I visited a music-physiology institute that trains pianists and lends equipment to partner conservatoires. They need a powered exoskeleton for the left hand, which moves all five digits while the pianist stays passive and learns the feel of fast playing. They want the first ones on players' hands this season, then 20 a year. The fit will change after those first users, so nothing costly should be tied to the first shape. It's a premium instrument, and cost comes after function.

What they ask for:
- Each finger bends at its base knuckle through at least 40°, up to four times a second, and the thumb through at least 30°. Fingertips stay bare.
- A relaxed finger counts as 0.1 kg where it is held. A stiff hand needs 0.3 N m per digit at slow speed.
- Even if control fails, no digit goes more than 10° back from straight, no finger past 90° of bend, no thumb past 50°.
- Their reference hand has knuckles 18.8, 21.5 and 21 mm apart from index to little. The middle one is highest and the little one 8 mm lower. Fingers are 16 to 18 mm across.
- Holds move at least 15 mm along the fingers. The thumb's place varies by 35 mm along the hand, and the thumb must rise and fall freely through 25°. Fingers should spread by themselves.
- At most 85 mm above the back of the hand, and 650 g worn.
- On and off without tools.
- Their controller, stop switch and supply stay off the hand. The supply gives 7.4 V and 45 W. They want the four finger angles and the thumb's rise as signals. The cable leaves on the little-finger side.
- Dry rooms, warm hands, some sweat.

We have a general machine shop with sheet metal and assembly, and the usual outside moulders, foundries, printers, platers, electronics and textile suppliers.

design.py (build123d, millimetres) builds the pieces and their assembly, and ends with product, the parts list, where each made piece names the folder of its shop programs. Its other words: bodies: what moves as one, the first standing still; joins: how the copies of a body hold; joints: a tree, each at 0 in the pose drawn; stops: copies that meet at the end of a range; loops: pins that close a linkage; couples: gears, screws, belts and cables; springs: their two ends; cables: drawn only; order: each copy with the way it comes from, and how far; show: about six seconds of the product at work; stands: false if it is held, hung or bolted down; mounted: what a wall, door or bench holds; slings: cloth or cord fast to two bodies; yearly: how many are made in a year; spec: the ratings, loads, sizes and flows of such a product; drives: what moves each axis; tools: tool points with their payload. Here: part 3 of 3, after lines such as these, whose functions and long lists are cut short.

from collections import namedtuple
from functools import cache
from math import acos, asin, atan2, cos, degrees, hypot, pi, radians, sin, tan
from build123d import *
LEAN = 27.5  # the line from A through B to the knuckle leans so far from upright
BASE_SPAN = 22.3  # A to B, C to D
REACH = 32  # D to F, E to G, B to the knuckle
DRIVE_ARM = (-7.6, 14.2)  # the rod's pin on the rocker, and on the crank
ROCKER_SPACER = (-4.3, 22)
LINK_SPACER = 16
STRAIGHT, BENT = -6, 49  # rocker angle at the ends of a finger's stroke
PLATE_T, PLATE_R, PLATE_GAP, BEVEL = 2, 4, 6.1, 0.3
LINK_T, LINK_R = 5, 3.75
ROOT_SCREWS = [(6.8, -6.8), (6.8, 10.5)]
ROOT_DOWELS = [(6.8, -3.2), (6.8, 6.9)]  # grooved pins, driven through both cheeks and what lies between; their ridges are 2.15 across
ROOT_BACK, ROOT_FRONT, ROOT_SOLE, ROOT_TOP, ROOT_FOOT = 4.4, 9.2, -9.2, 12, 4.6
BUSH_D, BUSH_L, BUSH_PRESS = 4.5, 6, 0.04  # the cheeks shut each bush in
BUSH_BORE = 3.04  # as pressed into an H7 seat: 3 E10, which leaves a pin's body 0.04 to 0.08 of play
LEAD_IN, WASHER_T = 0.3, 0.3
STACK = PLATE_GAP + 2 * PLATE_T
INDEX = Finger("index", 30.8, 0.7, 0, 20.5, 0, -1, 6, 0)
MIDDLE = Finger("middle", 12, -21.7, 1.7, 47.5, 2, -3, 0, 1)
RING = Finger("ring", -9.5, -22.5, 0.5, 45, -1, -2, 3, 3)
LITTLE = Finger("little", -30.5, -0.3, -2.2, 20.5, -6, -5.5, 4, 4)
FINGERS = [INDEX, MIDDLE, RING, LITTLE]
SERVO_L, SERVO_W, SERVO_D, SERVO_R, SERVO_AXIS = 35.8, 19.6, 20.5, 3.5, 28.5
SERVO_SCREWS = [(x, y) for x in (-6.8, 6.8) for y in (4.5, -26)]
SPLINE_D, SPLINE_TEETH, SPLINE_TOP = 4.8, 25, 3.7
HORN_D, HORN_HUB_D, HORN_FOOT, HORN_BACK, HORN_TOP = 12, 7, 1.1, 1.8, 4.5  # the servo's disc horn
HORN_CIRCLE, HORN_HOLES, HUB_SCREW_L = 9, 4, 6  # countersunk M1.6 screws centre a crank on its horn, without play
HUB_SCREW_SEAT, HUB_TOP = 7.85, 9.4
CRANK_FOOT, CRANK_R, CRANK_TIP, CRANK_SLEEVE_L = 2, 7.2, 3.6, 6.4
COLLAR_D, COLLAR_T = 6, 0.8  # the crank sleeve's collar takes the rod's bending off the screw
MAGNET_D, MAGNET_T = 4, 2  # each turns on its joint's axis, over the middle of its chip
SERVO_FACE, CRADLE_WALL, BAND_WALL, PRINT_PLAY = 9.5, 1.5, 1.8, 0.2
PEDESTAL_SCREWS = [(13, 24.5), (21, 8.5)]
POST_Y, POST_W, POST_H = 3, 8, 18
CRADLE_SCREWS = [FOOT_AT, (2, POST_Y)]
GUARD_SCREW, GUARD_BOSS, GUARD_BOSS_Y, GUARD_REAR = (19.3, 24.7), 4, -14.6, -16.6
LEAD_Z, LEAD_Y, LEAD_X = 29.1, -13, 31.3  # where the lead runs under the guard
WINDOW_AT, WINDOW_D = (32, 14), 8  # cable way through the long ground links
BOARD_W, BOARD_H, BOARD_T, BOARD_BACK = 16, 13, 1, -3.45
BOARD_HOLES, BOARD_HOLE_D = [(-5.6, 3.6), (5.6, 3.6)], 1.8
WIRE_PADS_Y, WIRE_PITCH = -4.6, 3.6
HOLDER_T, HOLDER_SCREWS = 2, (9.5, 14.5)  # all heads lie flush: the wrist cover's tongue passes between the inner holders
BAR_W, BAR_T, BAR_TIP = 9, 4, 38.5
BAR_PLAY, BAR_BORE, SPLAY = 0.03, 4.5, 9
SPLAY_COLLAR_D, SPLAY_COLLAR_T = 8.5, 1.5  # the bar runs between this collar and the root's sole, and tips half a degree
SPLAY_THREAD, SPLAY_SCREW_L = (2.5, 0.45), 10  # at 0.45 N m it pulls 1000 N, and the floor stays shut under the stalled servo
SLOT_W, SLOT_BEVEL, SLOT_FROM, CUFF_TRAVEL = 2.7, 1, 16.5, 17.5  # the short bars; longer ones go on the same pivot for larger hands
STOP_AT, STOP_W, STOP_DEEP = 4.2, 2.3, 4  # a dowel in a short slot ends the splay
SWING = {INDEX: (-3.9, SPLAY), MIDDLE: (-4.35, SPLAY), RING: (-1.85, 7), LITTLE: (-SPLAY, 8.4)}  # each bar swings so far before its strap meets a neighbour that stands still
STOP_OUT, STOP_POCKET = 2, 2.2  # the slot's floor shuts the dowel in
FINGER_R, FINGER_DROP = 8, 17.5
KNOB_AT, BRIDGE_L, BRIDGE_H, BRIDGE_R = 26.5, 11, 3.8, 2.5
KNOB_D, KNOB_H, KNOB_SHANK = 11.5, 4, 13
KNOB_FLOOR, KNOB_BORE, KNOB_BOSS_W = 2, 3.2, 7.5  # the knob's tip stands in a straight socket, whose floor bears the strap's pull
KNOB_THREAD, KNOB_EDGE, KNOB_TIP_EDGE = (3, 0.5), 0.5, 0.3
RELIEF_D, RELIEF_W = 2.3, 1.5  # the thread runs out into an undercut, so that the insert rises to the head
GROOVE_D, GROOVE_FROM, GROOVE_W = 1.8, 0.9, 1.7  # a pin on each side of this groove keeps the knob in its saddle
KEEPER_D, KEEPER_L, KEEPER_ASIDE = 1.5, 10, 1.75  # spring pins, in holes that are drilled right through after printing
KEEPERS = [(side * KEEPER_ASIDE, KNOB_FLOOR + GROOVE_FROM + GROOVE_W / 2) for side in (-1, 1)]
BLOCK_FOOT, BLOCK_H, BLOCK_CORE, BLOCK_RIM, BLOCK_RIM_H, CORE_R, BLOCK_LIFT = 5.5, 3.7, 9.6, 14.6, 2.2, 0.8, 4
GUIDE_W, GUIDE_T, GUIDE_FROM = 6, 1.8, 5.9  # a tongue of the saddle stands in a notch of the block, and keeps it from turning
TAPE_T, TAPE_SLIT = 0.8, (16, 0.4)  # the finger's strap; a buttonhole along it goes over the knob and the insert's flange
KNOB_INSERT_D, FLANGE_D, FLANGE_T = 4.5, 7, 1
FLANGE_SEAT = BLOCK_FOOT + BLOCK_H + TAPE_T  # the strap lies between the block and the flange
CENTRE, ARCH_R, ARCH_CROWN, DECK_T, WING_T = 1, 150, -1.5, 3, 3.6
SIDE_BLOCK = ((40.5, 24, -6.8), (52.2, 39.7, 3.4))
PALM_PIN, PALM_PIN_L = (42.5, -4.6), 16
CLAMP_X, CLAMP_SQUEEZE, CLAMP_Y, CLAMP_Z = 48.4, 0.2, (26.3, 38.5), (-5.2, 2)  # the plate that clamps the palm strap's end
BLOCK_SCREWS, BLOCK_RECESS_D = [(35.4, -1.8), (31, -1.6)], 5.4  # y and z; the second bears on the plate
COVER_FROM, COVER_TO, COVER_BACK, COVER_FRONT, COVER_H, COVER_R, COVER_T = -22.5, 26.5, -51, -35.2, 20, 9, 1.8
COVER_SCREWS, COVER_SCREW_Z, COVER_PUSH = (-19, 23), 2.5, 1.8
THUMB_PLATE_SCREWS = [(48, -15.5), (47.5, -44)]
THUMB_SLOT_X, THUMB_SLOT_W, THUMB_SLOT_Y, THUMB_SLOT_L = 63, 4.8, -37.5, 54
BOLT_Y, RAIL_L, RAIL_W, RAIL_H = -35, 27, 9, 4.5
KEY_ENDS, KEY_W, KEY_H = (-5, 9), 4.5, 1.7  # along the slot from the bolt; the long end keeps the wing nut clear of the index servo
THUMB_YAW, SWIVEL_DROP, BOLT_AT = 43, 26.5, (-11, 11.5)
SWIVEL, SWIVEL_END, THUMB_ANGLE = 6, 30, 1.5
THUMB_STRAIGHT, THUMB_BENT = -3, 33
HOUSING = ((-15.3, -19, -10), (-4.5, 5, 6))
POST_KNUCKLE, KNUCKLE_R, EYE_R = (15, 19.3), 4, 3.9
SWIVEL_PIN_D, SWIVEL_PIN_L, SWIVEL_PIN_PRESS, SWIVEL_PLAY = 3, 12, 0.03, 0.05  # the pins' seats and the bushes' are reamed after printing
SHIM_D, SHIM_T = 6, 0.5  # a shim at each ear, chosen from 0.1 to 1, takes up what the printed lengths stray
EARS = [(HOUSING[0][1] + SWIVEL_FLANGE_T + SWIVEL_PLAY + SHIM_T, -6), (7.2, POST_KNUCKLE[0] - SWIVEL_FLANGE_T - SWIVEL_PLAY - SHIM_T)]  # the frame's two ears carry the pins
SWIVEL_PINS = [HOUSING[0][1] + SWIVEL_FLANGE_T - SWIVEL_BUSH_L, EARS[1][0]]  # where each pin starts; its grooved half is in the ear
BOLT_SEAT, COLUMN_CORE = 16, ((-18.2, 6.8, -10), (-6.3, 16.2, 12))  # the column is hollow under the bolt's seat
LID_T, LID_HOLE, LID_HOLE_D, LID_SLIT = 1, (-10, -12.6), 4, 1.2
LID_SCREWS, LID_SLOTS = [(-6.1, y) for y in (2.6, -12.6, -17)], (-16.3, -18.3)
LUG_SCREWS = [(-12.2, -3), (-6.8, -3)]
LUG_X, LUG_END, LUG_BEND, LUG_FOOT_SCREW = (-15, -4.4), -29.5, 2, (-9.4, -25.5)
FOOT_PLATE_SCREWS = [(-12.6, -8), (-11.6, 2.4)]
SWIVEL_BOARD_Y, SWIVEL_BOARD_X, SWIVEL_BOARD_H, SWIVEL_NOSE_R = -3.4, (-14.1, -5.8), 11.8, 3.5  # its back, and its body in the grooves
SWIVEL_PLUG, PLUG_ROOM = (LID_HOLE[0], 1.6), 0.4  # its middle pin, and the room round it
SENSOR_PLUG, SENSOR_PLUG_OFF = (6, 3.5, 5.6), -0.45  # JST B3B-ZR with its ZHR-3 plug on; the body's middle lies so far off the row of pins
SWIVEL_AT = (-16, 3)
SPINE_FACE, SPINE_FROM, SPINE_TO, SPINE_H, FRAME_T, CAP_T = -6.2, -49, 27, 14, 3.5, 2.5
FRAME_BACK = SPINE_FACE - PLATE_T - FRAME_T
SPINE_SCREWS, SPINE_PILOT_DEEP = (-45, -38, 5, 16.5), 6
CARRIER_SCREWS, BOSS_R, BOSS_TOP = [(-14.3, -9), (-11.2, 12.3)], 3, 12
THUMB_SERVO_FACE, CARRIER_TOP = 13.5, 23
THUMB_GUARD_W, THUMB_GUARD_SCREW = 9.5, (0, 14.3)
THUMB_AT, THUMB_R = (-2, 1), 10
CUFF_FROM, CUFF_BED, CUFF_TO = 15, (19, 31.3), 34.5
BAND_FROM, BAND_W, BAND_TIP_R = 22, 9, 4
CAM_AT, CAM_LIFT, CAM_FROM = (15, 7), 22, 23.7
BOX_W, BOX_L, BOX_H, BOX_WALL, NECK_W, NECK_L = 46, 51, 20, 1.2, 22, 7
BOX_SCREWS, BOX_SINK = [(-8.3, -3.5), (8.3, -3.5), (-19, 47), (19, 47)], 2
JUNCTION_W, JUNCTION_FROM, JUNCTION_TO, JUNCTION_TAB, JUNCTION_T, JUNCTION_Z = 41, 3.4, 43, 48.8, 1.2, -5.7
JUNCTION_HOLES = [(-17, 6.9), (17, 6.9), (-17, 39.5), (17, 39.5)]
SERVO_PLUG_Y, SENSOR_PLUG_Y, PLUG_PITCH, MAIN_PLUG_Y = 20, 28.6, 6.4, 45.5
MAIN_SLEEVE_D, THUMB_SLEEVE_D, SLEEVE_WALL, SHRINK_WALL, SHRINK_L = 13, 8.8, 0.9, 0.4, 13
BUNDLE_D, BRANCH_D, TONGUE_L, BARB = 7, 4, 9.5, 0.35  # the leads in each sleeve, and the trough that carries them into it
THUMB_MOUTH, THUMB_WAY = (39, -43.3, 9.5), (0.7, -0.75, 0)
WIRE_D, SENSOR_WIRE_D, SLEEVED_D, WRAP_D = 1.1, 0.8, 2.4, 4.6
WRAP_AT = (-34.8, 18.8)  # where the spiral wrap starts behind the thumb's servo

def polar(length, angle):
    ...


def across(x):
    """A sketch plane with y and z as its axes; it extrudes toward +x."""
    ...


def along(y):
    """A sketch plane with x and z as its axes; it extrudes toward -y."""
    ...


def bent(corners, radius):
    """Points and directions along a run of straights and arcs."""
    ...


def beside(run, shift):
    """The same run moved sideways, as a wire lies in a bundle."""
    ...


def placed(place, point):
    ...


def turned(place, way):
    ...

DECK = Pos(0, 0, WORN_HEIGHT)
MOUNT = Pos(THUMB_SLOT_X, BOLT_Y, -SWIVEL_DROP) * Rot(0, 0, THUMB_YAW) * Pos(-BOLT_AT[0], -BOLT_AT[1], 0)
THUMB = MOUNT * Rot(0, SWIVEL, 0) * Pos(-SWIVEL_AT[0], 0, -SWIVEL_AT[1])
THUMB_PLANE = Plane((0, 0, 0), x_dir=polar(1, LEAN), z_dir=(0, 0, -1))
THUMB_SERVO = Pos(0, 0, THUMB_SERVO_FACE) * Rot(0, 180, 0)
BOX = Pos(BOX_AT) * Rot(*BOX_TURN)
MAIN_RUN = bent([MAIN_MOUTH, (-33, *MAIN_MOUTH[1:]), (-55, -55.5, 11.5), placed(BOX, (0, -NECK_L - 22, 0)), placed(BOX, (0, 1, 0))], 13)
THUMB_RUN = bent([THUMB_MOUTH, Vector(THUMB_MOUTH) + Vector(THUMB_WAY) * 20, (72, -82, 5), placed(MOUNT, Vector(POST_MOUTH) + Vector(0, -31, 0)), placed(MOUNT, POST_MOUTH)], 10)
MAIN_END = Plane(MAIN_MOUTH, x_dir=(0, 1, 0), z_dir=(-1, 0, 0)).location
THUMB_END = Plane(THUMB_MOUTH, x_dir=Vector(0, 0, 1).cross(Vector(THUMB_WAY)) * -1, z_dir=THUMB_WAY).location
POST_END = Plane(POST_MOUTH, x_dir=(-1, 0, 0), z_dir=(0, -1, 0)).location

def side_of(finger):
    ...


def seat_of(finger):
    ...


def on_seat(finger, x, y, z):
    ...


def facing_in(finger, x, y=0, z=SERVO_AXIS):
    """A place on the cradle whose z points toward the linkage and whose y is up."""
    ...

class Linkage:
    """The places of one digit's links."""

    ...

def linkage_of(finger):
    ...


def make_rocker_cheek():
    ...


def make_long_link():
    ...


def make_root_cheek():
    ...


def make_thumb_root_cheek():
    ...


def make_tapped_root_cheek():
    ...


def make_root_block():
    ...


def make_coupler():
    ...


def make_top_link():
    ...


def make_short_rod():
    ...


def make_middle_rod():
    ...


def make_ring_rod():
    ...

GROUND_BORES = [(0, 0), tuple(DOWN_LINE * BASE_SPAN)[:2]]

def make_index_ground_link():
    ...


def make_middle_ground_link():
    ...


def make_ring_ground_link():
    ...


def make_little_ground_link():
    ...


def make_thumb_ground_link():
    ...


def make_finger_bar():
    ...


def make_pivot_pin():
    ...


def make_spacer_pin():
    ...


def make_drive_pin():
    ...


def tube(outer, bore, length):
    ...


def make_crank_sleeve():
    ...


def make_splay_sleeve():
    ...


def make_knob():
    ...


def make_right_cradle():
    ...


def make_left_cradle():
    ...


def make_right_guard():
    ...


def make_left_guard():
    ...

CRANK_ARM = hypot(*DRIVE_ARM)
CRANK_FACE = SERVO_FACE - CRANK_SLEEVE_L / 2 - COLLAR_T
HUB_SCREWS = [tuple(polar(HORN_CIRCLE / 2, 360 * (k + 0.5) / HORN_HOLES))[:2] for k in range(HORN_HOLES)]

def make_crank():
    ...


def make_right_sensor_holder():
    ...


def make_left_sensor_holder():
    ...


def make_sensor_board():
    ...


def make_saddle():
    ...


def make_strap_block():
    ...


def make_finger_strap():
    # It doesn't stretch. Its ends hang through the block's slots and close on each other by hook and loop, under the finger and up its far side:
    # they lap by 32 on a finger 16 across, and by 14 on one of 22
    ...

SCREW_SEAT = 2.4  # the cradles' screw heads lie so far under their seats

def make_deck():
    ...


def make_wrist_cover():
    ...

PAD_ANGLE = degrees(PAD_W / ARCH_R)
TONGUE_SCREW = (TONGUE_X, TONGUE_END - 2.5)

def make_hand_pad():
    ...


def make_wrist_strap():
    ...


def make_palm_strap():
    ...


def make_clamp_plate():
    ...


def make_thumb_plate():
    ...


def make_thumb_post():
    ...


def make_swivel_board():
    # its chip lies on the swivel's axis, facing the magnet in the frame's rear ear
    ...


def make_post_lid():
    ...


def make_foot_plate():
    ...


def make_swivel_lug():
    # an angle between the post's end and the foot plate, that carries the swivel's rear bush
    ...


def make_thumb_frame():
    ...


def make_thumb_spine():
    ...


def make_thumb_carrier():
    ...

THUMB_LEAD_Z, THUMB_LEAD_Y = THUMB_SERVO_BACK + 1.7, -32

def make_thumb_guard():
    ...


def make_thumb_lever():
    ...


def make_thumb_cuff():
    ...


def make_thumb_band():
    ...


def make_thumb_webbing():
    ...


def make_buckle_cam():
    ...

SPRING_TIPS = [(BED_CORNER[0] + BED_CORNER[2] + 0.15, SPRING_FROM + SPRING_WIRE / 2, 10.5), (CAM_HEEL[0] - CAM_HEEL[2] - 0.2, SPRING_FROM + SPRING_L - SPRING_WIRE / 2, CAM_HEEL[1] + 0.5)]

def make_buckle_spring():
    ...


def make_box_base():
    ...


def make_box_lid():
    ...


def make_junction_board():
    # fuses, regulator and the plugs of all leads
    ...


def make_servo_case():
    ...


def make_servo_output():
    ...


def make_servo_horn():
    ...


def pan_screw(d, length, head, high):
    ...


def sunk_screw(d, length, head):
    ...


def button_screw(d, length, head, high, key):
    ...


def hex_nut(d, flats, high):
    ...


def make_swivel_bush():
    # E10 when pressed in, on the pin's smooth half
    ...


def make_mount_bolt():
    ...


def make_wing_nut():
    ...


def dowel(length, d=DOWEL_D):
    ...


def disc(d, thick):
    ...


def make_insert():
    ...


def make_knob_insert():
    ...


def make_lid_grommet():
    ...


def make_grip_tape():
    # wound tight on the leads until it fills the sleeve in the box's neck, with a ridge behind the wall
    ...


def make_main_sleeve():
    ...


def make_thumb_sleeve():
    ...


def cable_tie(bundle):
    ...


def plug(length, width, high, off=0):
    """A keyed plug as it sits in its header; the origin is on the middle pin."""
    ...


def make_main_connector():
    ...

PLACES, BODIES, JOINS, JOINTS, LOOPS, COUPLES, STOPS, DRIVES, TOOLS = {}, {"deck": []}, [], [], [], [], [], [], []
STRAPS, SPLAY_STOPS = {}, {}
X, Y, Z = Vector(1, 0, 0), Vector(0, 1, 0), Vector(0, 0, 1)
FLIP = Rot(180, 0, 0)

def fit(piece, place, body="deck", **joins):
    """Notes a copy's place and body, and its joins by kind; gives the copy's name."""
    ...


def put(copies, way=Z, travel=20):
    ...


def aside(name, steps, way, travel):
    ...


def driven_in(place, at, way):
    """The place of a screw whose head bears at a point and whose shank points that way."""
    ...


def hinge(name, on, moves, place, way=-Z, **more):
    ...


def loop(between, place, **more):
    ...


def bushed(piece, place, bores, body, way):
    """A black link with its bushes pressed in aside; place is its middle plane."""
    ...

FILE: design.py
def fit_linkage(name, links, base, side, ground, rod_steps, root_piece):
    """The double parallelogram of one digit, stacked up from its lower plates toward side (+1 or -1 along its Z)."""
    way = turned(links.frame, Z * side)
    rocker, long, coupler, top, root = (f"{name} {link}" for link in ("rocker", "long link", "coupler", "top link", "root"))
    lower, upper = [Pos(0, 0, s * (PLATE_GAP + PLATE_T) / 2 - PLATE_T / 2) for s in (-side, side)]
    rockers = [fit("Rocker cheek", links.rocker * level, rocker) for level in (lower, upper)]
    longs = [fit("Long link", links.long * level, long) for level in (lower, upper)]
    cover = ("Root cheek", links.root * upper) if side > 0 else ("Thumb root cheek", links.root * Pos(0, 0, -PLATE_GAP / 2) * Rot(0, 180, 0))
    roots = [fit("Tapped root cheek", links.root * lower, root), fit(*cover, root)]
    pins = [fit("Pivot pin", links.pivots[p], rocker, press=rockers) for p in ("ACR" if side > 0 else "A")]
    if side < 0:
        pins.append(fit("Drive pin", links.pivots["C"] * FLIP, rocker, press=rockers))
    pins += [fit("Pivot pin", links.pivots[p], long, press=longs) for p in "BDE"] + [fit("Pivot pin", links.pivots[p], root, press=roots) for p in "FG"]
    pins += [fit("Spacer pin", links.rocker * Pos(ROCKER_SPACER), rocker, press=rockers), fit("Spacer pin", links.long * Pos(0, LINK_SPACER), long, press=longs)]
    dowels = [fit("Root dowel", links.root * Pos(*at, -5), root, press=[*roots, root_piece]) for at in ROOT_DOWELS]
    screws = [fit("Root screw", driven_in(links.root, (*at, side * STACK / 2), -Z * side), root) for at in ROOT_SCREWS]
    steps = [put([rockers[0], longs[0], roots[0]], way), put(pins, way, 12), *ground, *rod_steps]
    steps += bushed("Coupler", links.coupler, [(0, 0), (BASE_SPAN, 0), (BASE_SPAN + REACH, 0)], coupler, way)[1]
    steps += bushed("Top link", links.top, [(0, 0), (REACH, 0)], top, way)[1]
    steps += [put(root_piece, way, 25), put([rockers[1], longs[1], roots[1]], way, 10), put(dowels, way, 12), put(screws, way, 12)]
    hinge(long, base, long, links.pivots["B"])
    hinge(coupler, rocker, coupler, links.pivots["C"])
    hinge(top, long, top, links.pivots["E"])
    hinge(root, coupler, root, links.pivots["F"])
    loop([coupler, long], links.pivots["D"])
    loop([top, root], links.pivots["G"])
    return steps


def fit_servo(name, place, turn, base, moving):
    """A servo, its four screws through the wall that it stands on, its horn, and its drive's rating."""
    way = turned(place, Z)
    case, output, horn = fit("Servo case", place, base), fit("Servo output", turn, moving), fit("Servo horn", turn, moving)
    screws = [fit("Servo screw", place * Pos(*at, CRADLE_WALL), base) for at in SERVO_SCREWS]
    DRIVES.append({"joint": name, "by": [case, output], "rated": 0.3, "peak": 0.64, "speed": 545, "brake": False})
    return [put([case, output], -way, 30), put(screws, way, 25), put(horn, way, 10), put(fit("Horn screw", turn * Pos(0, 0, HORN_TOP), moving), way, 12)]


def hub_screws(turn, moving):
    return put([fit("Hub screw", turn * Pos(*at, HUB_SCREW_SEAT), moving) for at in HUB_SCREWS], turned(turn, Z), 12)


def fit_cuff(finger, root, holder):
    """The bar on its splay pivot, and the cuff that slides on it."""
    name = finger.name
    upright = root * Plane((0, ROOT_SOLE - BAR_PLAY, 0), x_dir=Z, z_dir=Y).location
    place = upright * Rot(0, 0, -finger.splay)
    up, ahead = turned(place, Z), turned(place, Y)
    on_root, on_bar, on_cuff = f"{name} root", f"{name} bar", f"{name} cuff"
    stop = fit("Stop dowel", upright * Pos(0, STOP_AT, -STOP_OUT), on_root, press=holder)
    bar = fit("Finger bar", place, on_bar)
    under = upright * Pos(0, 0, -BAR_T - BAR_PLAY - SPLAY_COLLAR_T)
    pivot = [fit("Splay sleeve", under, on_root), fit("Splay screw", under * FLIP, on_root)]
    saddle = fit("Saddle", place, on_cuff)
    nut = fit("Insert", place * Pos(0, SLOT_FROM, -BAR_T), on_cuff, press=saddle)
    clamp = fit("Cuff screw", place * Pos(0, SLOT_FROM, 0), on_cuff)
    # turned clockwise, the knob draws the block up its tongue, and the strap with it; the strap's pull locks the thread
    on_knob, on_block, at_knob = f"{name} knob", f"{name} strap block", place * Pos(0, KNOB_AT)
    lifter = fit("Strap block", at_knob * Pos(0, 0, BLOCK_FOOT), on_block)
    collar = fit("Knob insert", at_knob * Pos(0, 0, FLANGE_SEAT), on_block, press=lifter)
    strap = fit("Finger strap", at_knob * Rot(0, 0, 180 * (finger is INDEX)), on_block)  # the index strap laps on the thumb's side, where there is room
    knob = fit("Knob", at_knob * Pos(0, 0, KNOB_FLOOR + KNOB_SHANK), on_knob)
    keepers = [fit("Knob pin", at_knob * along(KEEPER_L / 2).location * Pos(at), on_cuff, press=saddle) for at in KEEPERS]
    hinge(on_knob, on_cuff, on_knob, at_knob * Pos(0, 0, KNOB_FLOOR + GROOVE_FROM), range=[0, 360 * BLOCK_LIFT / KNOB_THREAD[1]])
    JOINTS.append({"name": on_block, "type": "slide", "on": on_cuff, "moves": on_block, "at": placed(at_knob, (0, GUIDE_FROM, BLOCK_FOOT)), "axis": up, "range": [0, BLOCK_LIFT]})
    COUPLES.append({"follows": on_block, "drive": on_knob, "ratio": KNOB_THREAD[1] / 360, "between": [collar, knob]})
    STOPS.extend([{"joint": on_block, "at": 0, "between": [lifter, saddle]}, {"joint": on_block, "at": BLOCK_LIFT, "between": [collar, knob]}])
    # the bar swings freely with its finger, until its cuff meets the next one, or its slot's end the dowel
    hinge(f"{name} splay", on_root, on_bar, place, range=[end - finger.splay for end in SWING[finger]], holds_by="hand")
    STRAPS[finger], SPLAY_STOPS[finger] = strap, [stop, bar]
    JOINTS.append({"name": on_cuff, "type": "slide", "on": on_bar, "moves": on_cuff, "at": place.position, "axis": ahead, "range": [0, CUFF_TRAVEL], "holds_by": [clamp, bar]})
    STOPS.extend({"joint": on_cuff, "at": end, "between": [clamp, bar]} for end in (0, CUFF_TRAVEL))
    TOOLS.append({"on": saddle, "at": placed(place, (0, KNOB_AT, -FINGER_DROP)), "payload_kg": 0.1})
    return [put(stop, -up, 8), put(bar, -up, 8), *[put(copy, -up, 10) for copy in pivot],
            *aside(f"{name} saddle", [put(saddle, up), put(nut, up, 12)], ahead, 40), put(clamp, up, 12),
            *aside(f"{name} block", [put(lifter, up), put(collar, up, 8)], up, 15), {"put": [strap], "in_place": "threaded"}, put(knob, up, 18), put(keepers, ahead, 16)]


def splay_stops():
    for k, finger in enumerate(FINGERS):
        for end, beside_it in zip(SWING[finger], (FINGERS[k + 1:k + 2], FINGERS[max(k - 1, 0):k])):
            between = [STRAPS[finger], STRAPS[beside_it[0]]] if abs(end) < SPLAY else SPLAY_STOPS[finger]
            STOPS.append({"joint": f"{finger.name} splay", "at": end - finger.splay, "between": between})


def fit_finger(finger):
    """One finger's module, built on its cradle and then screwed to the deck."""
    name, links, out = finger.name, linkage_of(finger), X * side_of(finger)
    hand = "Right" if out.X > 0 else "Left"
    seat, crank_body = DECK * seat_of(finger), f"{name} crank"
    servo = DECK * facing_in(finger, SERVO_FACE)
    turn = servo * Rot(0, 0, side_of(finger) * (finger.angle + degrees(atan2(*DRIVE_ARM))))

    def screw(piece, at, way):
        return fit(piece, driven_in(DECK, on_seat(finger, *at), way))

    steps = [put(fit(f"{hand} cradle", seat)), *fit_servo(name, servo, turn, "deck", crank_body)]
    crank, pin = fit("Crank", turn, crank_body), turn * Pos(0, CRANK_ARM, CRANK_FACE)
    nut = fit("Crank nut", turn * Pos(0, CRANK_ARM, CRANK_FOOT), crank_body)
    steps += aside(f"{name} crank", [put(crank), put(nut, out, 5)], -out, 20)
    steps += [hub_screws(turn, crank_body), put(fit("Sensor magnet", turn * Pos(0, 0, HUB_TOP - MAGNET_T), crank_body, glue=crank), -out, 5)]
    hinge(name, "deck", crank_body, servo, Z * side_of(finger), range=[STRAIGHT - finger.angle, BENT - finger.angle])
    hinge(f"{name} rocker", "deck", f"{name} rocker", links.pivots["A"])
    hinge(f"{name} rod", crank_body, f"{name} rod", pin, Z * side_of(finger))
    loop([f"{name} rod", f"{name} rocker"], links.pivots["R"])
    ground = bushed(f"{name.title()} ground link", links.frame, GROUND_BORES, "deck", X)[1]
    rod_place = links.pivots["R"] * Rot(0, 0, finger.angle + finger.slope) * Pos(-finger.rod, 0)
    rod_steps = bushed("Short rod" if finger.rod == INDEX.rod else f"{name.title()} rod", rod_place, [(0, 0), (finger.rod, 0)], f"{name} rod", X)[1]
    holder = fit("Root block", links.root * Pos(0, 0, -PLATE_GAP / 2), f"{name} root")
    steps.append(put(fit("Crank sleeve", pin, crank_body), -out, 10))
    steps += aside(f"{name} linkage", fit_linkage(name, links, "deck", 1, ground, rod_steps, holder), -out, 25)
    steps.append(put([screw("Pan screw", (-LINK_T / 2, *at), out) for at in PEDESTAL_SCREWS], -out, 12))
    steps += [put(fit(piece, pin * Pos(0, 0, COLLAR_T + CRANK_SLEEVE_L + z), crank_body), -out, 14) for piece, z in (("Pivot washer", 0), ("Crank screw", WASHER_T))]
    board = DECK * facing_in(finger, BOARD_BACK) * Rot(0, 180, 0)
    sensor = [put(fit(f"{hand} sensor holder", seat)), put(fit("Sensor board", board), out, 5), put([fit("Sensor screw", driven_in(board, (*at, -HOLDER_T), Z)) for at in BOARD_HOLES], -out, 7),
              put([fit("Sensor nut", board * Pos(*at, BOARD_T)) for at in BOARD_HOLES], out, 5)]
    steps += aside(f"{name} sensor", sensor, -out, 10)
    steps.append(put([screw("Short screw", (BOARD_BACK - HOLDER_T, POST_Y, z), out) for z in HOLDER_SCREWS], -out, 8))
    steps += [put(fit(f"{hand} guard", seat), out, 20), put(screw("Short screw", (GUARD_SCREW[0], GUARD_REAR, GUARD_SCREW[1]), Y), -Y, 8)]
    steps += fit_cuff(finger, links.root, holder)
    return aside(f"{name} module", steps, Z, 80) + [put([screw("Cradle screw", (*at, -SCREW_SEAT), Z) for at in CRADLE_SCREWS], -Z, 16)]


def fit_thumb():
    """The thumb's module on its swivel, and the post that hangs it from the slotted plate."""
    mount, frame = DECK * MOUNT, DECK * THUMB
    links = Linkage(frame * THUMB_PLANE.location, THUMB_ANGLE)
    out, ahead, up = (turned(frame, way) for way in (X, Y, Z))
    held, moving = "thumb frame", "thumb lever"

    # cuff and buckle
    at_cuff = links.root * Plane((0, -REACH, 0), x_dir=Y, z_dir=-Z).location
    nail, tip = turned(at_cuff, X), turned(at_cuff, Y)
    cuff = fit("Thumb cuff", at_cuff, "thumb root")
    band = fit("Thumb band", at_cuff, "thumb root")
    webbing = fit("Thumb webbing", at_cuff, "thumb root", sew=[band, cuff])
    cam, spring = fit("Buckle cam", at_cuff, "buckle cam"), fit("Buckle spring", at_cuff, "thumb root")
    cam_place = at_cuff * Plane((CAM_AT[0], CUFF_TO + 0.25, CAM_AT[1]), z_dir=-Y).location
    cam_pin = fit("Buckle pin", cam_place, "thumb root", press=cuff)
    buckle = [put(cam, nail, 12), put(spring, nail, 12), put(cam_pin, tip, 22), {"put": [band], "in_place": "threaded"}, {"put": [webbing], "in_place": "threaded"}]
    TOOLS.append({"on": cuff, "at": placed(at_cuff, (THUMB_AT[0], BAND_FROM + BAND_W / 2, THUMB_AT[1])), "payload_kg": 0.1})

    # linkage, frame and servo
    hinge("thumb", held, moving, links.pivots["A"], range=[THUMB_STRAIGHT - THUMB_ANGLE, THUMB_BENT - THUMB_ANGLE])
    hinge("thumb rocker", held, "thumb rocker", links.pivots["A"])
    loop([moving, "thumb rocker"], links.pivots["C"] * Pos(0, 0, -STACK / 2 - 2.5), type="slot", along=turned(links.rocker, Y))
    ground = bushed("Thumb ground link", frame, [(0, 0), (0, BASE_SPAN)], held, up)[1]
    linkage = fit_linkage("thumb", links, held, -1, ground, [], cuff)
    hinge("buckle", "thumb root", "buckle cam", cam_place, Z, range=[0, CAM_LIFT])
    body = fit("Thumb frame", frame, held)
    spine = fit("Thumb spine", frame * across(SPINE_FACE - PLATE_T).location, held)
    swivel = frame * Plane((SWIVEL_AT[0], 0, SWIVEL_AT[1]), z_dir=Y).location
    magnet = fit("Sensor magnet", swivel * Pos(0, 0, EARS[0][1] - MAGNET_T), held, glue=body)
    pins = [fit("Swivel pin", swivel * Pos(0, 0, y), held, press=body) for y in SWIVEL_PINS]
    shims = [fit("Swivel shim", swivel * Pos(0, 0, y), held) for y in (EARS[0][0] - SHIM_T, EARS[1][1])]
    screws = [fit("Spine screw", driven_in(frame, (FRAME_BACK, y, 0), X), held) for y in SPINE_SCREWS]
    servo = frame * THUMB_SERVO
    turn = servo * Rot(0, 0, -180 - LEAN - THUMB_ANGLE)
    drive = [put(fit("Thumb carrier", frame, held)), *fit_servo("thumb", servo, turn, held, moving), put(fit("Thumb lever", turn, moving), -up, 20),
             hub_screws(turn, moving), put(fit("Thumb guard", frame, held), up, 20),
             put(fit("Short screw", frame * Pos(*THUMB_GUARD_SCREW, CARRIER_TOP), held), up, 8)]
    module = [put(body), put(magnet, ahead, 4), put(pins[0], -ahead, 10), put(pins[1], ahead, 10), put(spine, out, 15), *aside("thumb linkage", linkage + buckle, out, 25), put(screws[2:], -out, 12),
              *aside("thumb drive", drive, up, 35), put([fit("Pan screw", frame * Pos(*at, BOSS_TOP + 4.5), held) for at in CARRIER_SCREWS], up, 20), put(screws[:2], -out, 12),
              put(shims[0], -ahead, 8), put(shims[1], ahead, 8)]

    # post and swivel
    on_post, level = "thumb mount", turned(mount, X)
    low, high = HOUSING
    post = fit("Thumb post", mount, on_post)
    bolt = fit("Mount bolt", mount * Pos(*BOLT_AT, BOLT_SEAT) * FLIP, on_post)
    at_board = mount * along(SWIVEL_BOARD_Y).location
    board = fit("Swivel board", at_board, on_post)
    socket = fit("Sensor plug", at_board * Pos(*SWIVEL_PLUG, BOARD_T), on_post, solder=board)
    lug = fit("Swivel lug", mount, on_post)
    bushes = [fit("Swivel bush", driven_in(mount, (0, y, 0), way), on_post, press=seat) for y, way, seat in ((POST_KNUCKLE[0], Y, post), (low[1], -Y, lug))]
    # the module slides on to the front bush, and the lug follows on to the rear pin
    steps = [put(post), put(bolt, -Z, 40), put(bushes[0], -ahead, 6), {"group": "thumb module", "steps": module}, {"put": ["@thumb module"], "path": [-ahead * 5.5, level * 30]},
             *aside("swivel lug", [put(lug), put(bushes[1], ahead, 6)], -ahead, 8), put([fit("Pan screw", driven_in(mount, (x, low[1] - PLATE_T, z), Y), on_post) for x, z in LUG_SCREWS], -ahead, 12),
             put(fit("Foot plate", mount * Pos(0, 0, low[2] - PLATE_T), on_post), -Z, 8),
             put([fit("Plate screw", driven_in(mount, (*at, low[2] - PLATE_T), Z), on_post) for at in FOOT_PLATE_SCREWS], -Z, 8),
             put(fit("Foot screw", mount * Pos(*LUG_FOOT_SCREW, low[2] + PLATE_T), on_post), Z, 10), put(fit("Crank nut", mount * Pos(*LUG_FOOT_SCREW, low[2] - PLATE_T) * FLIP, on_post), -Z, 5),
             *aside("swivel sensor", [put(board), put(socket, -ahead, 6)], Z, 14), put(fit("Post lid", mount * Pos(0, 0, high[2]), on_post), -ahead, 25),
             put(fit("Lid grommet", mount * Pos(*LID_HOLE, high[2] + LID_T), on_post, press="Post lid-1"), Z, 5),
             put([fit("Board screw", mount * Pos(*at, high[2] + LID_T), on_post) for at in LID_SCREWS], Z, 8)]
    seat = DECK * Pos(THUMB_SLOT_X, BOLT_Y, PLATE_T)
    clamp = [fit("Mount washer", seat, on_post), fit("Wing nut", seat * Pos(0, 0, 0.8) * Rot(0, 0, THUMB_YAW), on_post)]
    travel = [THUMB_SLOT_Y - BOLT_Y + way * THUMB_SLOT_L / 2 - end for way, end in zip((-1, 1), KEY_ENDS)]
    JOINTS.append({"name": on_post, "type": "slide", "on": "deck", "moves": on_post, "at": seat.position, "axis": Y, "range": travel, "holds_by": [clamp[0], "Thumb plate-1"]})
    # the swivel runs free, so that the module rises and falls with the thumb, which carries it; off the hand it sinks to its stop
    hinge("thumb swivel", on_post, held, mount, Y, range=[-SWIVEL, SWIVEL_END - SWIVEL], holds_by="posed")
    STOPS.extend({"joint": on_post, "at": end, "between": [post, "Thumb plate-1"]} for end in travel)
    STOPS.extend({"joint": "thumb swivel", "at": end - SWIVEL, "between": [stop, body]} for end, stop in ((0, lug), (SWIVEL_END, post)))
    STOPS.extend({"joint": "buckle", "at": end, "between": [cam, stop]} for end, stop in ((0, band), (CAM_LIFT, cuff)))
    springs = [{"copy": spring, "from": ["thumb root", placed(at_cuff, SPRING_TIPS[0])], "to": ["buckle cam", placed(at_cuff, SPRING_TIPS[1])]}]
    return aside("thumb unit", steps, -Z, 40) + [put(copy, Z, 12) for copy in clamp], springs


def plug_x(lane):
    return (lane - 2) * PLUG_PITCH


def fit_harness(deck):
    """Sleeves, ties and cable box."""
    box, up = DECK * BOX, turned(BOX, Z)
    board_top = box * Pos(0, 0, JUNCTION_Z + JUNCTION_T)
    sleeve = fit("Main sleeve", DECK, clamp=deck)
    branch = fit("Thumb sleeve", DECK, clamp=deck)
    # the braids and the unshrunk tubes open wide enough for the plugs, which stay on their leads
    tape = fit("Grip tape", box * Plane((0, BOX_WALL, 0), z_dir=Y).location)
    steps = [{"put": [sleeve], "in_place": "threaded"}, {"put": [tape], "in_place": "wound"}, {"put": [branch], "in_place": "threaded"}]
    steps.append({"put": [fit("Main tie", DECK * MAIN_END * Pos(0, 0, 2.5), tie=sleeve)], "in_place": "tied"})
    for end, body, ties in ((THUMB_END, "deck", (2.2, 6.6)), (MOUNT * POST_END, "thumb mount", (3,))):
        shrink = fit("Shrink tube", DECK * end, body, **({"crimp": branch} if body == "deck" else {}))
        steps.append({"put": [shrink], "in_place": "threaded"})
        steps += [{"put": [fit("Branch tie", DECK * end * Pos(0, 0, z) * Rot(0, 0, -15), body, tie=shrink)], "in_place": "tied"} for z in ties]
    steps.append({"put": [fit("Lead tie", DECK * THUMB * across(-6.3).location * Pos(*WRAP_AT) * Rot(0, 0, 105), "thumb frame")], "in_place": "tied"})
    base, lid = fit("Box base", box), fit("Box lid", box)
    JOINS.extend([[sleeve, base, "clamp"], [sleeve, lid, "clamp"]])
    board = fit("Junction board", box * Pos(0, 0, JUNCTION_Z))
    plugs = [fit("Servo plug", board_top * Pos(plug_x(lane), SERVO_PLUG_Y) * Rot(0, 0, 90), solder=board) for lane in range(5)]
    plugs += [fit("Sensor plug", board_top * Pos(plug_x(lane), SENSOR_PLUG_Y) * Rot(0, 0, 90), solder=board) for lane in range(5)]
    plugs.append(fit("Main connector", board_top * Pos(0, MAIN_PLUG_Y), solder=board))
    inside = [put(base), *aside("junction", [put(board), put(plugs, up, 10)], up, 15), put([fit("Board screw", board_top * Pos(at)) for at in JUNCTION_HOLES], up, 10)]
    steps += [*aside("box", inside, -up, 15), put(lid, up, 15), put([fit("Box screw", box * Pos(*at, BOX_H / 2 - BOX_SINK * (at[1] > 0))) for at in BOX_SCREWS], up, 15)]
    return steps


def fit_all():
    deck = fit("Deck", DECK)
    steps = [put(deck), put(fit("Thumb plate", DECK), X, 30), put([fit("Spine screw", DECK * Pos(*at, PLATE_T)) for at in THUMB_PLATE_SCREWS], Z, 12)]
    modules = {finger: fit_finger(finger) for finger in FINGERS}
    splay_stops()
    thumb, springs = fit_thumb()
    harness = fit_harness(deck)
    # the cover is lowered between the rods, behind the rear servos' leads, and is then pushed forward on to its bosses
    cover = [{"put": [fit("Wrist cover", DECK)], "path": [-Y * COVER_PUSH, Z * 70]}, put([fit("Short screw", driven_in(DECK, (x, COVER_BACK, COVER_SCREW_Z), Y)) for x in COVER_SCREWS], -Y, 8),
             put(fit("Cradle screw", driven_in(DECK, (*TONGUE_SCREW, ARCH_CROWN), Z)), -Z, 10)]
    steps += [*modules[MIDDLE], *modules[RING], *modules[INDEX], *modules[LITTLE], *thumb, *harness, *cover]
    steps.append(put(fit("Hand pad", DECK * Pos(CENTRE, 0, ARCH_CROWN - ARCH_R) * Rot(0, -90 - PAD_ANGLE / 2, 0), glue=deck), -Z, 15))
    x, y, _ = SIDE_BLOCK[1]
    steps.append(put(fit("Palm pin", DECK * along(y).location * Pos(PALM_PIN), press=deck), Y, 18))
    steps += [{"put": [fit(strap, DECK, sew=deck)], "in_place": "threaded"} for strap in ("Wrist strap", "Palm strap")]
    steps.append(put(fit("Clamp plate", DECK * across(CLAMP_X).location), Y, 15))
    steps.append(put([fit(piece, driven_in(DECK, (seat, *at), -X)) for piece, seat, at in zip(("Cradle screw", "Clamp screw"), (x, CLAMP_X + PLATE_T), BLOCK_SCREWS)], X, 14))
    return steps, springs


ORDER, SPRINGS = fit_all()


# ---------------------------------------------------------------- leads
BEND, ALL = 4.6, 99  # the leads' bend radius; a count beyond any run's points


def into_box(corners, shift, lane, plug_y, plug_top, level):
    """From the last corners under the wrist cover, through the main sleeve, down into a plug."""
    through = beside(MAIN_RUN, shift)
    mouth, end = through[0][0], placed(BOX.inverse(), through[-1][0])
    inside = [end, end + Y * 5, (plug_x(lane), 12.3, level), (plug_x(lane), plug_y, level), (plug_x(lane), plug_y, plug_top)]
    return bent([*corners(mouth), mouth], BEND)[:-1] + through[:-1] + bent([placed(BOX, point) for point in inside], BEND)


def servo_run(lane, corners):
    return into_box(corners, Plane.YZ.from_local_coords(polar((BUNDLE_D - 3 * WIRE_D) / 2, 162 - 72 * lane)), lane, SERVO_PLUG_Y, JUNCTION_Z + JUNCTION_T + 7, 7.2)


def sensor_run(lane, corners):
    return into_box(corners, Plane.YZ.from_local_coords(polar(SENSOR_WIRE_D, 126 - 72 * lane)), lane, SENSOR_PLUG_Y, JUNCTION_Z + JUNCTION_T + SENSOR_PLUG[2], 5.8)


def servo_corners(finger):
    def corners(mouth):
        guard = [on_seat(finger, LEAD_X, -1.1, LEAD_Z), on_seat(finger, LEAD_X, LEAD_Y, LEAD_Z)]
        y, z = guard[1].Y, guard[1].Z
        return guard + {
            INDEX: [(43.6, y, z), (44.5, y, 4.2), (44.5, -37, 4.2), (27, -37, 7), (14, mouth.Y, mouth.Z)],
            MIDDLE: [(23, y, z), (15.5, y + 1.8, 14.5), (7, mouth.Y, mouth.Z)],
            RING: [(-17, y, z), (-10.5, y + 2.4, 27), (-7.5, y + 2.4, 15.5), (-2, mouth.Y, mouth.Z)],
            LITTLE: [(-42.6, y, z), (-42.6, y, 2.6), (-42.6, -35.8, 2.6), (-5, -35.8, 3.4), (6, -40, 5), (6, mouth.Y, mouth.Z + 1.5)]}[finger]
    return corners


def sensor_corners(finger):
    def corners(mouth):
        x = BOARD_BACK + BOARD_T + SENSOR_WIRE_D
        if finger.rod > WINDOW_AT[0]:
            return [on_seat(finger, x, -WIRE_PITCH, SERVO_AXIS + WIRE_PADS_Y), on_seat(finger, x, -WIRE_PITCH, 12), (CENTRE + 5 * side_of(finger) + 3, mouth.Y, mouth.Z)]
        lane = CENTRE + side_of(finger)
        way = on_seat(finger, x, 11.4, 15.5)
        return [on_seat(finger, x, WIRE_PITCH, SERVO_AXIS + WIRE_PADS_Y), way, (lane, way.Y, way.Z), (lane, mouth.Y, mouth.Z)]
    return corners


def thumb_branch(corners, shift):
    """From corners on the thumb's post back through the branch sleeve; gives the run and its last point."""
    through = [(point, -way) for point, way in beside(THUMB_RUN, shift)][::-1]
    mouth = placed(MOUNT.inverse(), through[0][0])
    return bent([placed(MOUNT, point) for point in corners(mouth)] + [through[0][0]], BEND)[:-1] + through[:-1], through[-1][0]


def under_cover(start):
    return lambda mouth: [start, start - Vector(THUMB_WAY) * 9, (22, -39.5, 13), (12, mouth.Y, mouth.Z)]


WRAP = [placed(MOUNT.inverse() * THUMB, (-2, *WRAP_AT)), (-11, -33, 15), (-18, -16, 15.5), (-17.5, -4, 15.5)]


def thumb_servo_run():
    guard = [placed(MOUNT.inverse() * THUMB, point) for point in ((0, -1.1, THUMB_LEAD_Z), (0, THUMB_LEAD_Y, THUMB_LEAD_Z), (3, *WRAP_AT))]
    branch, start = thumb_branch(lambda mouth: [*guard, *WRAP[1:3], (-17.5, 2.6, 15.5), (mouth.X, 2.6, mouth.Z)], Z * 1.2)
    return branch + servo_run(2, under_cover(start)), len(branch)


def swivel_sensor_run():
    x, z = SWIVEL_PLUG
    plug_top = SWIVEL_BOARD_Y - BOARD_T - SENSOR_PLUG[2]
    rise = z + plug_top - LID_HOLE[1]
    branch, start = thumb_branch(lambda mouth: [(*LID_HOLE, rise), (*LID_HOLE, 12.5), (-11, 1, 13.5), (mouth.X, 2.6, mouth.Z + 4)], Z * -0.6)
    branch.insert(0, (placed(MOUNT, (x, plug_top, z)), turned(MOUNT, -Y)))
    return branch + sensor_run(2, under_cover(start)), len(branch)


def cable(d, finish, run, on_frame=0, on_mount=0):
    """The first points ride on the thumb's frame, the next on its mount, the rest on the deck."""
    bodies = ["thumb frame" if k < on_frame else "thumb mount" if k < on_mount else "deck" for k in range(len(run))]
    return {"d": d, "finish": finish, "through": [[body, placed(DECK, point), way] for body, (point, way) in zip(bodies, run)]}


def three_wires(run, flat, *bodies, d=WIRE_D):
    return [cable(d, f"{colour} plastic", beside(run, flat * d * k), *bodies) for k, colour in ((-1, "white"), (0, "red"), (1, "black"))]


def all_cables():
    cables = []
    for finger in FINGERS:
        run = servo_run(finger.lane, servo_corners(finger))
        cables += three_wires(run, -Z) if finger in (MIDDLE, RING) else [cable(SLEEVED_D, "black plastic", run)]
        run = sensor_run(finger.lane, sensor_corners(finger))
        cables += three_wires(run, run[0][1].cross(X).normalized(), d=SENSOR_WIRE_D)
    run, count = thumb_servo_run()
    cables += three_wires(run, -turned(THUMB, X), 7, count - 6)
    run, count = swivel_sensor_run()
    cables += three_wires(run, turned(MOUNT, X), 0, count - 6, d=SENSOR_WIRE_D)
    cables.append(cable(3 * SENSOR_WIRE_D + 0.3, "black plastic", run[3:10], 0, ALL))  # their sleeve over the post
    cables.append(cable(WRAP_D, "black plastic", bent([placed(MOUNT, point) for point in WRAP], 14), 1, ALL))  # the spiral wrap
    return cables


def copies(piece, shape):
    return [place * shape for place in PLACES[piece]]

if __name__ == "__main__":
    assembly = Compound(children=[
        *copies("Deck", make_deck()),  # Deck
        *copies("Right cradle", make_right_cradle()),  # Right cradle
        *copies("Left cradle", make_left_cradle()),  # Left cradle
        *copies("Right guard", make_right_guard()),  # Right guard
        *copies("Left guard", make_left_guard()),  # Left guard
        *copies("Crank", make_crank()),  # Crank
        *copies("Right sensor holder", make_right_sensor_holder()),  # Right sensor holder
        *copies("Left sensor holder", make_left_sensor_holder()),  # Left sensor holder
        *copies("Saddle", make_saddle()),  # Saddle
        *copies("Strap block", make_strap_block()),  # Strap block
        *copies("Wrist cover", make_wrist_cover()),  # Wrist cover
        *copies("Thumb post", make_thumb_post()),  # Thumb post
        *copies("Thumb frame", make_thumb_frame()),  # Thumb frame
        *copies("Thumb carrier", make_thumb_carrier()),  # Thumb carrier
        *copies("Thumb guard", make_thumb_guard()),  # Thumb guard
        *copies("Thumb lever", make_thumb_lever()),  # Thumb lever
        *copies("Thumb cuff", make_thumb_cuff()),  # Thumb cuff
        *copies("Buckle cam", make_buckle_cam()),  # Buckle cam
        *copies("Box base", make_box_base()),  # Box base
        *copies("Box lid", make_box_lid()),  # Box lid
        *copies("Rocker cheek", make_rocker_cheek()),  # Rocker cheek
        *copies("Long link", make_long_link()),  # Long link
        *copies("Root cheek", make_root_cheek()),  # Root cheek
        *copies("Thumb root cheek", make_thumb_root_cheek()),  # Thumb root cheek
        *copies("Tapped root cheek", make_tapped_root_cheek()),  # Tapped root cheek
        *copies("Root block", make_root_block()),  # Root block
        *copies("Finger bar", make_finger_bar()),  # Finger bar
        *copies("Coupler", make_coupler()),  # Coupler
        *copies("Top link", make_top_link()),  # Top link
        *copies("Short rod", make_short_rod()),  # Short rod
        *copies("Middle rod", make_middle_rod()),  # Middle rod
        *copies("Ring rod", make_ring_rod()),  # Ring rod
        *copies("Index ground link", make_index_ground_link()),  # Index ground link
        *copies("Middle ground link", make_middle_ground_link()),  # Middle ground link
        *copies("Ring ground link", make_ring_ground_link()),  # Ring ground link
        *copies("Little ground link", make_little_ground_link()),  # Little ground link
        *copies("Thumb ground link", make_thumb_ground_link()),  # Thumb ground link
        *copies("Pivot pin", make_pivot_pin()),  # Pivot pin
        *copies("Spacer pin", make_spacer_pin()),  # Spacer pin
        *copies("Drive pin", make_drive_pin()),  # Drive pin
        *copies("Crank sleeve", make_crank_sleeve()),  # Crank sleeve
        *copies("Splay sleeve", make_splay_sleeve()),  # Splay sleeve
        *copies("Knob", make_knob()),  # Knob
        *copies("Thumb plate", make_thumb_plate()),  # Thumb plate
        *copies("Thumb spine", make_thumb_spine()),  # Thumb spine
        *copies("Swivel lug", make_swivel_lug()),  # Swivel lug
        *copies("Foot plate", make_foot_plate()),  # Foot plate
        *copies("Post lid", make_post_lid()),  # Post lid
        *copies("Clamp plate", make_clamp_plate()),  # Clamp plate
        *copies("Hand pad", make_hand_pad()),  # Hand pad
        *copies("Thumb band", make_thumb_band()),  # Thumb band
        *copies("Sensor board", make_sensor_board()),  # Sensor board
        *copies("Swivel board", make_swivel_board()),  # Swivel board
        *copies("Junction board", make_junction_board()),  # Junction board
        *copies("Servo case", make_servo_case()),  # Servo case
        *copies("Servo output", make_servo_output()),  # Servo output
        *copies("Servo horn", make_servo_horn()),  # Servo horn
        *copies("Finger strap", make_finger_strap()),  # Finger strap
        *copies("Wrist strap", make_wrist_strap()),  # Wrist strap
        *copies("Palm strap", make_palm_strap()),  # Palm strap
        *copies("Thumb webbing", make_thumb_webbing()),  # Thumb webbing
        *copies("Buckle spring", make_buckle_spring()),  # Buckle spring
        *copies("Main sleeve", make_main_sleeve()),  # Main sleeve
        *copies("Thumb sleeve", make_thumb_sleeve()),  # Thumb sleeve
        *copies("Lid grommet", make_lid_grommet()),  # Lid grommet
        *copies("Main connector", make_main_connector()),  # Main connector
        *copies("Crank nut", hex_nut(2, 4, 1.6)),  # Crank nut
        *copies("Sensor nut", hex_nut(1.6, 3.2, 1.3)),  # Sensor nut
        *copies("Swivel bush", make_swivel_bush()),  # Swivel bush
        *copies("Swivel pin", dowel(SWIVEL_PIN_L, SWIVEL_PIN_D)),  # Swivel pin
        *copies("Swivel shim", tube(SHIM_D, SWIVEL_PIN_D + 0.05, SHIM_T)),  # Swivel shim
        *copies("Palm pin", dowel(PALM_PIN_L)),  # Palm pin
        *copies("Mount bolt", make_mount_bolt()),  # Mount bolt
        *copies("Wing nut", make_wing_nut()),  # Wing nut
        *copies("Insert", make_insert()),  # Insert
        *copies("Knob insert", make_knob_insert()),  # Knob insert
        *copies("Bush", tube(BUSH_D + BUSH_PRESS, BUSH_BORE, BUSH_L)),  # Bush
        *copies("Root dowel", dowel(10)),  # Root dowel
        *copies("Stop dowel", dowel(6)),  # Stop dowel
        *copies("Buckle pin", dowel(20)),  # Buckle pin
        *copies("Knob pin", tube(KEEPER_D, 0.9, KEEPER_L)),  # Knob pin
        *copies("Root screw", sunk_screw(1.6, 10, 3)),  # Root screw
        *copies("Servo screw", sunk_screw(1.6, 23, 3)),  # Servo screw
        *copies("Short screw", sunk_screw(2, 6, 3.7)),  # Short screw
        *copies("Cradle screw", sunk_screw(2, 8, 3.7)),  # Cradle screw
        *copies("Spine screw", sunk_screw(2, 10, 3.7)),  # Spine screw
        *copies("Pan screw", pan_screw(2.2, 10, 4.2, 1.6)),  # Pan screw
        *copies("Box screw", pan_screw(2.2, 15, 4.2, 1.6)),  # Box screw
        *copies("Plate screw", pan_screw(2, 6, 3.6, 1.4)),  # Plate screw
        *copies("Clamp screw", pan_screw(2, 7, 3.6, 1.4)),  # Clamp screw
        *copies("Board screw", pan_screw(1.6, 4.5, 2.8, 1.1)),  # Board screw
        *copies("Sensor screw", sunk_screw(1.6, 5, 3)),  # Sensor screw
        *copies("Horn screw", button_screw(2, 5, 3.5, 1.3, 1.3)),  # Horn screw
        *copies("Hub screw", sunk_screw(1.6, HUB_SCREW_L, 3)),  # Hub screw
        *copies("Foot screw", pan_screw(2, 6, 4, 1.6)),  # Foot screw
        *copies("Crank screw", pan_screw(2, 12, 4, 1.6)),  # Crank screw
        *copies("Splay screw", pan_screw(SPLAY_THREAD[0], SPLAY_SCREW_L, 5, 2.1)),  # Splay screw
        *copies("Cuff screw", sunk_screw(2.5, 8, 4.7)),  # Cuff screw
        *copies("Pivot washer", tube(5, 2.2, WASHER_T)),  # Pivot washer
        *copies("Mount washer", tube(9, 4.3, 0.8)),  # Mount washer
        *copies("Sensor magnet", disc(MAGNET_D, MAGNET_T)),  # Sensor magnet
        *copies("Grip tape", make_grip_tape()),  # Grip tape
        *copies("Shrink tube", tube(THUMB_SLEEVE_D + 2 * SHRINK_WALL, THUMB_SLEEVE_D - 0.1, SHRINK_L)),  # Shrink tube
        *copies("Main tie", cable_tie(MAIN_SLEEVE_D)),  # Main tie
        *copies("Branch tie", cable_tie(THUMB_SLEEVE_D + 2 * SHRINK_WALL)),  # Branch tie
        *copies("Lead tie", cable_tie(WRAP_D + 0.4)),  # Lead tie
        *copies("Servo plug", plug(7.9, 4.5, 7)),  # Servo plug
        *copies("Sensor plug", plug(*SENSOR_PLUG, SENSOR_PLUG_OFF)),  # Sensor plug
    ])


def made(names, material, finish):
    return {name: {"folder": name.lower().replace(" ", "_"), "material": material, "finish": finish} for name in names}


def thread(d, pitch, start, end, male=True):
    return {"male": male, "d": d, "pitch": pitch, "from": start, "to": end}


def own_screw(name, d, pitch, length, start=0):
    """A screw that no table lists; a negative pitch forms its own thread in nylon."""
    return {"bought": name, "material": "stainless steel 304", "finish": "stainless steel", "threads": [thread(d, pitch, [0, 0, -start], [0, 0, -length])]}


def soft(name, material, grams, finish="#1e1e20 fabric"):
    return {"bought": name, "material": material, "finish": finish, "grams": grams}


SERVO = "serial bus servo 35.8 x 19.6 x 25, coreless motor, metal gears, 0.64 N m, 0.11 s / 60 deg, 7.4 V 1.2 A"
PIECES = {
    **made(["Deck", "Right cradle", "Left cradle", "Right guard", "Left guard", "Crank", "Right sensor holder", "Left sensor holder", "Saddle", "Strap block", "Wrist cover", "Thumb post",
            "Thumb frame", "Thumb carrier", "Thumb guard", "Thumb lever", "Thumb cuff", "Buckle cam", "Box base", "Box lid"], "PA12", "#3c3c40 plastic"),
    **made(["Coupler", "Top link", "Short rod", "Middle rod", "Ring rod", "Index ground link", "Middle ground link", "Ring ground link", "Little ground link", "Thumb ground link"], "acetal (POM)", "#262628 plastic"),
    **made(["Rocker cheek", "Long link", "Root cheek", "Thumb root cheek", "Tapped root cheek", "Root block", "Finger bar"], "aluminium 6061-T6", "aluminium"),
    **made(["Thumb plate", "Thumb spine", "Swivel lug", "Foot plate", "Post lid", "Clamp plate"], "aluminium 5052-H32", "aluminium"),
    **made(["Pivot pin", "Spacer pin", "Drive pin", "Crank sleeve", "Splay sleeve"], "stainless steel 303", "stainless steel"),
    **made(["Knob"], "aluminium 6061-T6", "#45454a anodised"),
    **made(["Hand pad"], "foam", "black foam"),
    **made(["Thumb band"], "rubber", "black rubber"),
    **made(["Sensor board", "Swivel board", "Junction board"], "FR4", "black plastic"),
    "Servo case": {"bought": SERVO, "material": "PA6-GF30", "finish": "#48484e plastic", "grams": 26.5, "threads": [thread(1.6, 0.35, [*at, -SERVO_D + 4], [*at, -SERVO_D], False) for at in SERVO_SCREWS]},
    "Servo output": {"bought": SERVO, "material": "stainless steel 304", "finish": "steel", "grams": 1.1, "threads": [thread(2, 0.4, [0, 0, SPLINE_TOP], [0, 0, SPLINE_TOP - 6], False)]},
    "Servo horn": {"bought": SERVO, "material": "aluminium 6061-T6", "finish": "black anodised", "grams": 0.7, "threads": [thread(1.6, 0.35, [*at, HORN_TOP], [*at, HORN_BACK], False) for at in HUB_SCREWS]},
    "Bush": {"bought": "plain bush 3 x 4.5 x 6, plastic, bore E10 when pressed in", "material": "filled pa6 with solid lubricant", "finish": "dark grey plastic", "grams": 0.07},
    "Finger strap": soft("back-to-back hook-and-loop strap 11 x 0.8 x 130, woven nylon, with a buttonhole and a plain ribbon 0.3 x 22 sewn in", "fabric", 0.6, "#323234 fabric"),
    "Wrist strap": soft("hook-and-loop strap 15 x 200", "fabric", 1.7),
    "Palm strap": soft("hook-and-loop strap 11 x 190", "fabric", 1.3),
    "Thumb webbing": soft("woven webbing 9 x 90", "fabric", 0.5),
    "Main sleeve": {**soft("braided cable sleeve 13 mm", "fabric", 1.5), "flexible": True},
    "Thumb sleeve": {**soft("braided cable sleeve 9 mm", "fabric", 1.2), "flexible": True},
    "Shrink tube": soft("heat-shrink tube 10 mm", "rubber", 0.2, "#38383a rubber"),
    "Lid grommet": soft("split push-in cable grommet 3 x 4", "rubber", 0.02, "black rubber"),
    "Grip tape": soft("self-fusing silicone tape, 10 wide", "silicone", 0.7, "black rubber"),
    "Main tie": soft("cable tie 2.5 x 120, black", "PA6", 0.2, "black plastic"),
    "Branch tie": soft("cable tie 2.5 x 100, black", "PA6", 0.2, "black plastic"),
    "Lead tie": soft("cable tie 2.5 x 60, black", "PA6", 0.1, "black plastic"),
    "Buckle spring": {"bought": "torsion spring 0.7 x 4.6, 5 coils, 40 deg of preload, 26 N mm", "material": "stainless spring steel 301", "finish": "stainless steel", "flexible": True},
    "Servo plug": soft("keyed 3-way plug and header, JST PH, 2 A", "PA6", 0.3, "white plastic"),
    "Sensor plug": soft("keyed 3-way plug and header, JST ZH, 1 A", "PA6", 0.2, "white plastic"),
    "Main connector": soft("keyed 12-way connector, Micro-Fit 3.0, 5 A a pin", "PA6", 2.3, "black plastic"),
    "Sensor magnet": {"bought": "NdFeB disc magnet 4 x 2, magnetised across its diameter", "material": "mild steel", "finish": "chrome", "grams": 0.19},
    "Root dowel": {"bought": "grooved pin ISO 8740, 2 x 10", "material": "stainless steel 303", "finish": "stainless steel"},
    "Stop dowel": {"bought": "grooved pin DIN 1473, 2 x 6", "material": "stainless steel 303", "finish": "stainless steel"},
    "Buckle pin": {"bought": "grooved pin ISO 8740, 2 x 20", "material": "stainless steel 303", "finish": "stainless steel"},
    "Knob pin": {"bought": "coiled spring pin ISO 8750, 1.5 x 10", "material": "stainless spring steel 301", "finish": "stainless steel"},
    "Insert": {"bought": "INSERT M2.5x4"},
    "Knob insert": {"bought": "flanged heat-set insert M3 x 4.5, knurl 4.9, for a hole of 4.5", "material": "brass C360", "finish": "brass", "threads": [thread(3, 0.5, [0, 0, FLANGE_T], [0, 0, -BLOCK_H - TAPE_T], False)]},
    "Root screw": own_screw("countersunk screw ISO 7046 M1.6 x 10, locking patch", 1.6, 0.35, 10, 0.7),
    "Servo screw": own_screw("countersunk servo case screw M1.6 x 23", 1.6, 0.35, 23, 0.7),
    "Short screw": own_screw("countersunk screw for plastics 2 x 6", 2, -0.8, 6, 0.9),
    "Cradle screw": own_screw("countersunk screw for plastics 2 x 8", 2, -0.8, 8, 0.9),
    "Spine screw": own_screw("countersunk screw for plastics 2 x 10", 2, -0.8, 10, 0.9),
    "Pan screw": own_screw("pan head screw for plastics 2.2 x 10", 2.2, -0.9, 10),
    "Box screw": own_screw("pan head screw for plastics 2.2 x 15", 2.2, -0.9, 15),
    "Plate screw": own_screw("pan head screw for plastics 2 x 6", 2, -0.8, 6),
    "Clamp screw": own_screw("pan head screw for plastics 2 x 7", 2, -0.8, 7),
    "Board screw": own_screw("pan head screw for plastics 1.6 x 4.5", 1.6, -0.6, 4.5),
    "Sensor screw": own_screw("countersunk screw ISO 7046 M1.6 x 5, locking patch", 1.6, 0.35, 5, 0.7),
    "Horn screw": own_screw("button head socket screw M2 x 5, A2-70, locking patch", 2, 0.4, 5),
    "Hub screw": own_screw("countersunk screw ISO 7046 M1.6 x 6, A2-70, locking patch", 1.6, 0.35, HUB_SCREW_L, 0.7),
    "Foot screw": own_screw("pan head screw ISO 7045 M2 x 6, A2-70, locking patch", 2, 0.4, 6),
    "Crank screw": own_screw("pan head screw ISO 7045 M2 x 12, A2-70, locking patch", 2, 0.4, 12),
    "Splay screw": own_screw("pan head screw ISO 7045 M2.5 x 10, A2-70, locking patch", *SPLAY_THREAD, SPLAY_SCREW_L),
    "Cuff screw": own_screw("countersunk screw ISO 7046 M2.5 x 8, locking patch", 2.5, 0.45, 8, 1.1),
    "Crank nut": {"bought": "ISO4032 M2"},
    "Sensor nut": {"bought": "ISO4032 M1.6"},
    "Pivot washer": {"bought": "ISO7089 M2"},
    "Swivel pin": {"bought": "half-length grooved pin ISO 8745, 3 x 12, A1", "material": "stainless steel 303", "finish": "stainless steel"},
    "Swivel shim": {"bought": "shim ring 3 x 6 x 0.5, steel, DIN 988", "material": "steel strip, cold rolled", "finish": "steel", "grams": 0.083},
    "Palm pin": {"bought": "grooved pin ISO 8740, 2 x 16", "material": "stainless steel 303", "finish": "stainless steel"},
    "Swivel bush": {"bought": "flanged plain bush 3 x 4.5 x 5, flange 7.5, plastic", "material": "filled pa6 with solid lubricant", "finish": "dark grey plastic", "grams": 0.09},
    "Mount bolt": {"bought": "ISO4017 M4x20"},
    "Mount washer": {"bought": "ISO7089 M4"},
    "Wing nut": {"bought": "wing nut M4, German form, span 20, steel", "material": "mild steel", "finish": "zinc steel", "grams": 2.2, "threads": [thread(4, 0.7, [0, 0, 0], [0, 0, 4.6], False)]},
}
PIECES["Knob"]["threads"] = [thread(*KNOB_THREAD, [0, 0, -RELIEF_W], [0, 0, -KNOB_SHANK])]


def keys_down(seconds, swivel=0, **angles):
    return {"move": {"thumb swivel": swivel, **{name: angles.get(name, 0) for name in ("index", "middle", "ring", "little", "thumb")}}, "seconds": seconds}


product = {
    "name": "Hand exoskeleton for piano training",
    "yearly": 20,
    "pieces": PIECES,
    "bodies": BODIES,
    "joins": JOINS,
    "joints": JOINTS,
    "loops": LOOPS,
    "couples": COUPLES,
    "stops": STOPS,
    "springs": SPRINGS,
    "slings": [["Thumb sleeve-1", "deck", "thumb mount"]],
    "drives": DRIVES,
    "tools": TOOLS,
    # Rails. The supply, its latching stop switch and the controller stand off the hand; the stop switch opens the 7.4 V rail.
    #   5 V, 60 mA: regulator on the junction board -> five sensor plugs
    # Each servo has its own driver and potentiometer; its white (bus), red (7.4 V) and black (0 V) wires end in its servo plug.
    # Each angle sensor's three wires (black 0 V, red 5 V, white output, in that order at both ends) end in its sensor plug; bus and outputs leave by the main connector.
    # The sensors' own 0 V and their 5 V leave by two more pins, which carry no current: the controller measures each output between them.
    # The thumb's leads pass the spiral wrap and the branch sleeve first. There are no brakes and no fans.
    "cables": all_cables(),
    "order": ORDER,
    "show": [keys_down(0.6, index=40, ring=40), keys_down(0.6, middle=40, little=40), keys_down(0.6, index=40, ring=40), keys_down(0.6, middle=40, little=40),
             keys_down(0.5, thumb=24, swivel=14), keys_down(0.4, index=35), keys_down(0.4, middle=35), keys_down(0.4, ring=35), keys_down(0.4, little=35),
             keys_down(0.4), keys_down(0.6, index=45, middle=45, ring=45, little=45), keys_down(0.6)],
    "stands": False,
    "mounted": ["Deck-1"],
    "spec": {"grams": 550, "volts": 7.4, "watts": 45,
             "work": [{"drive": name, "by": "motor", "out": f"{name} root", "travel": travel, "newtons": 300, "rated": 640}  # N mm: running and stalled
                      for name, travel in (("index", BENT - STRAIGHT), ("middle", BENT - STRAIGHT), ("thumb", THUMB_BENT - THUMB_STRAIGHT))]},
}
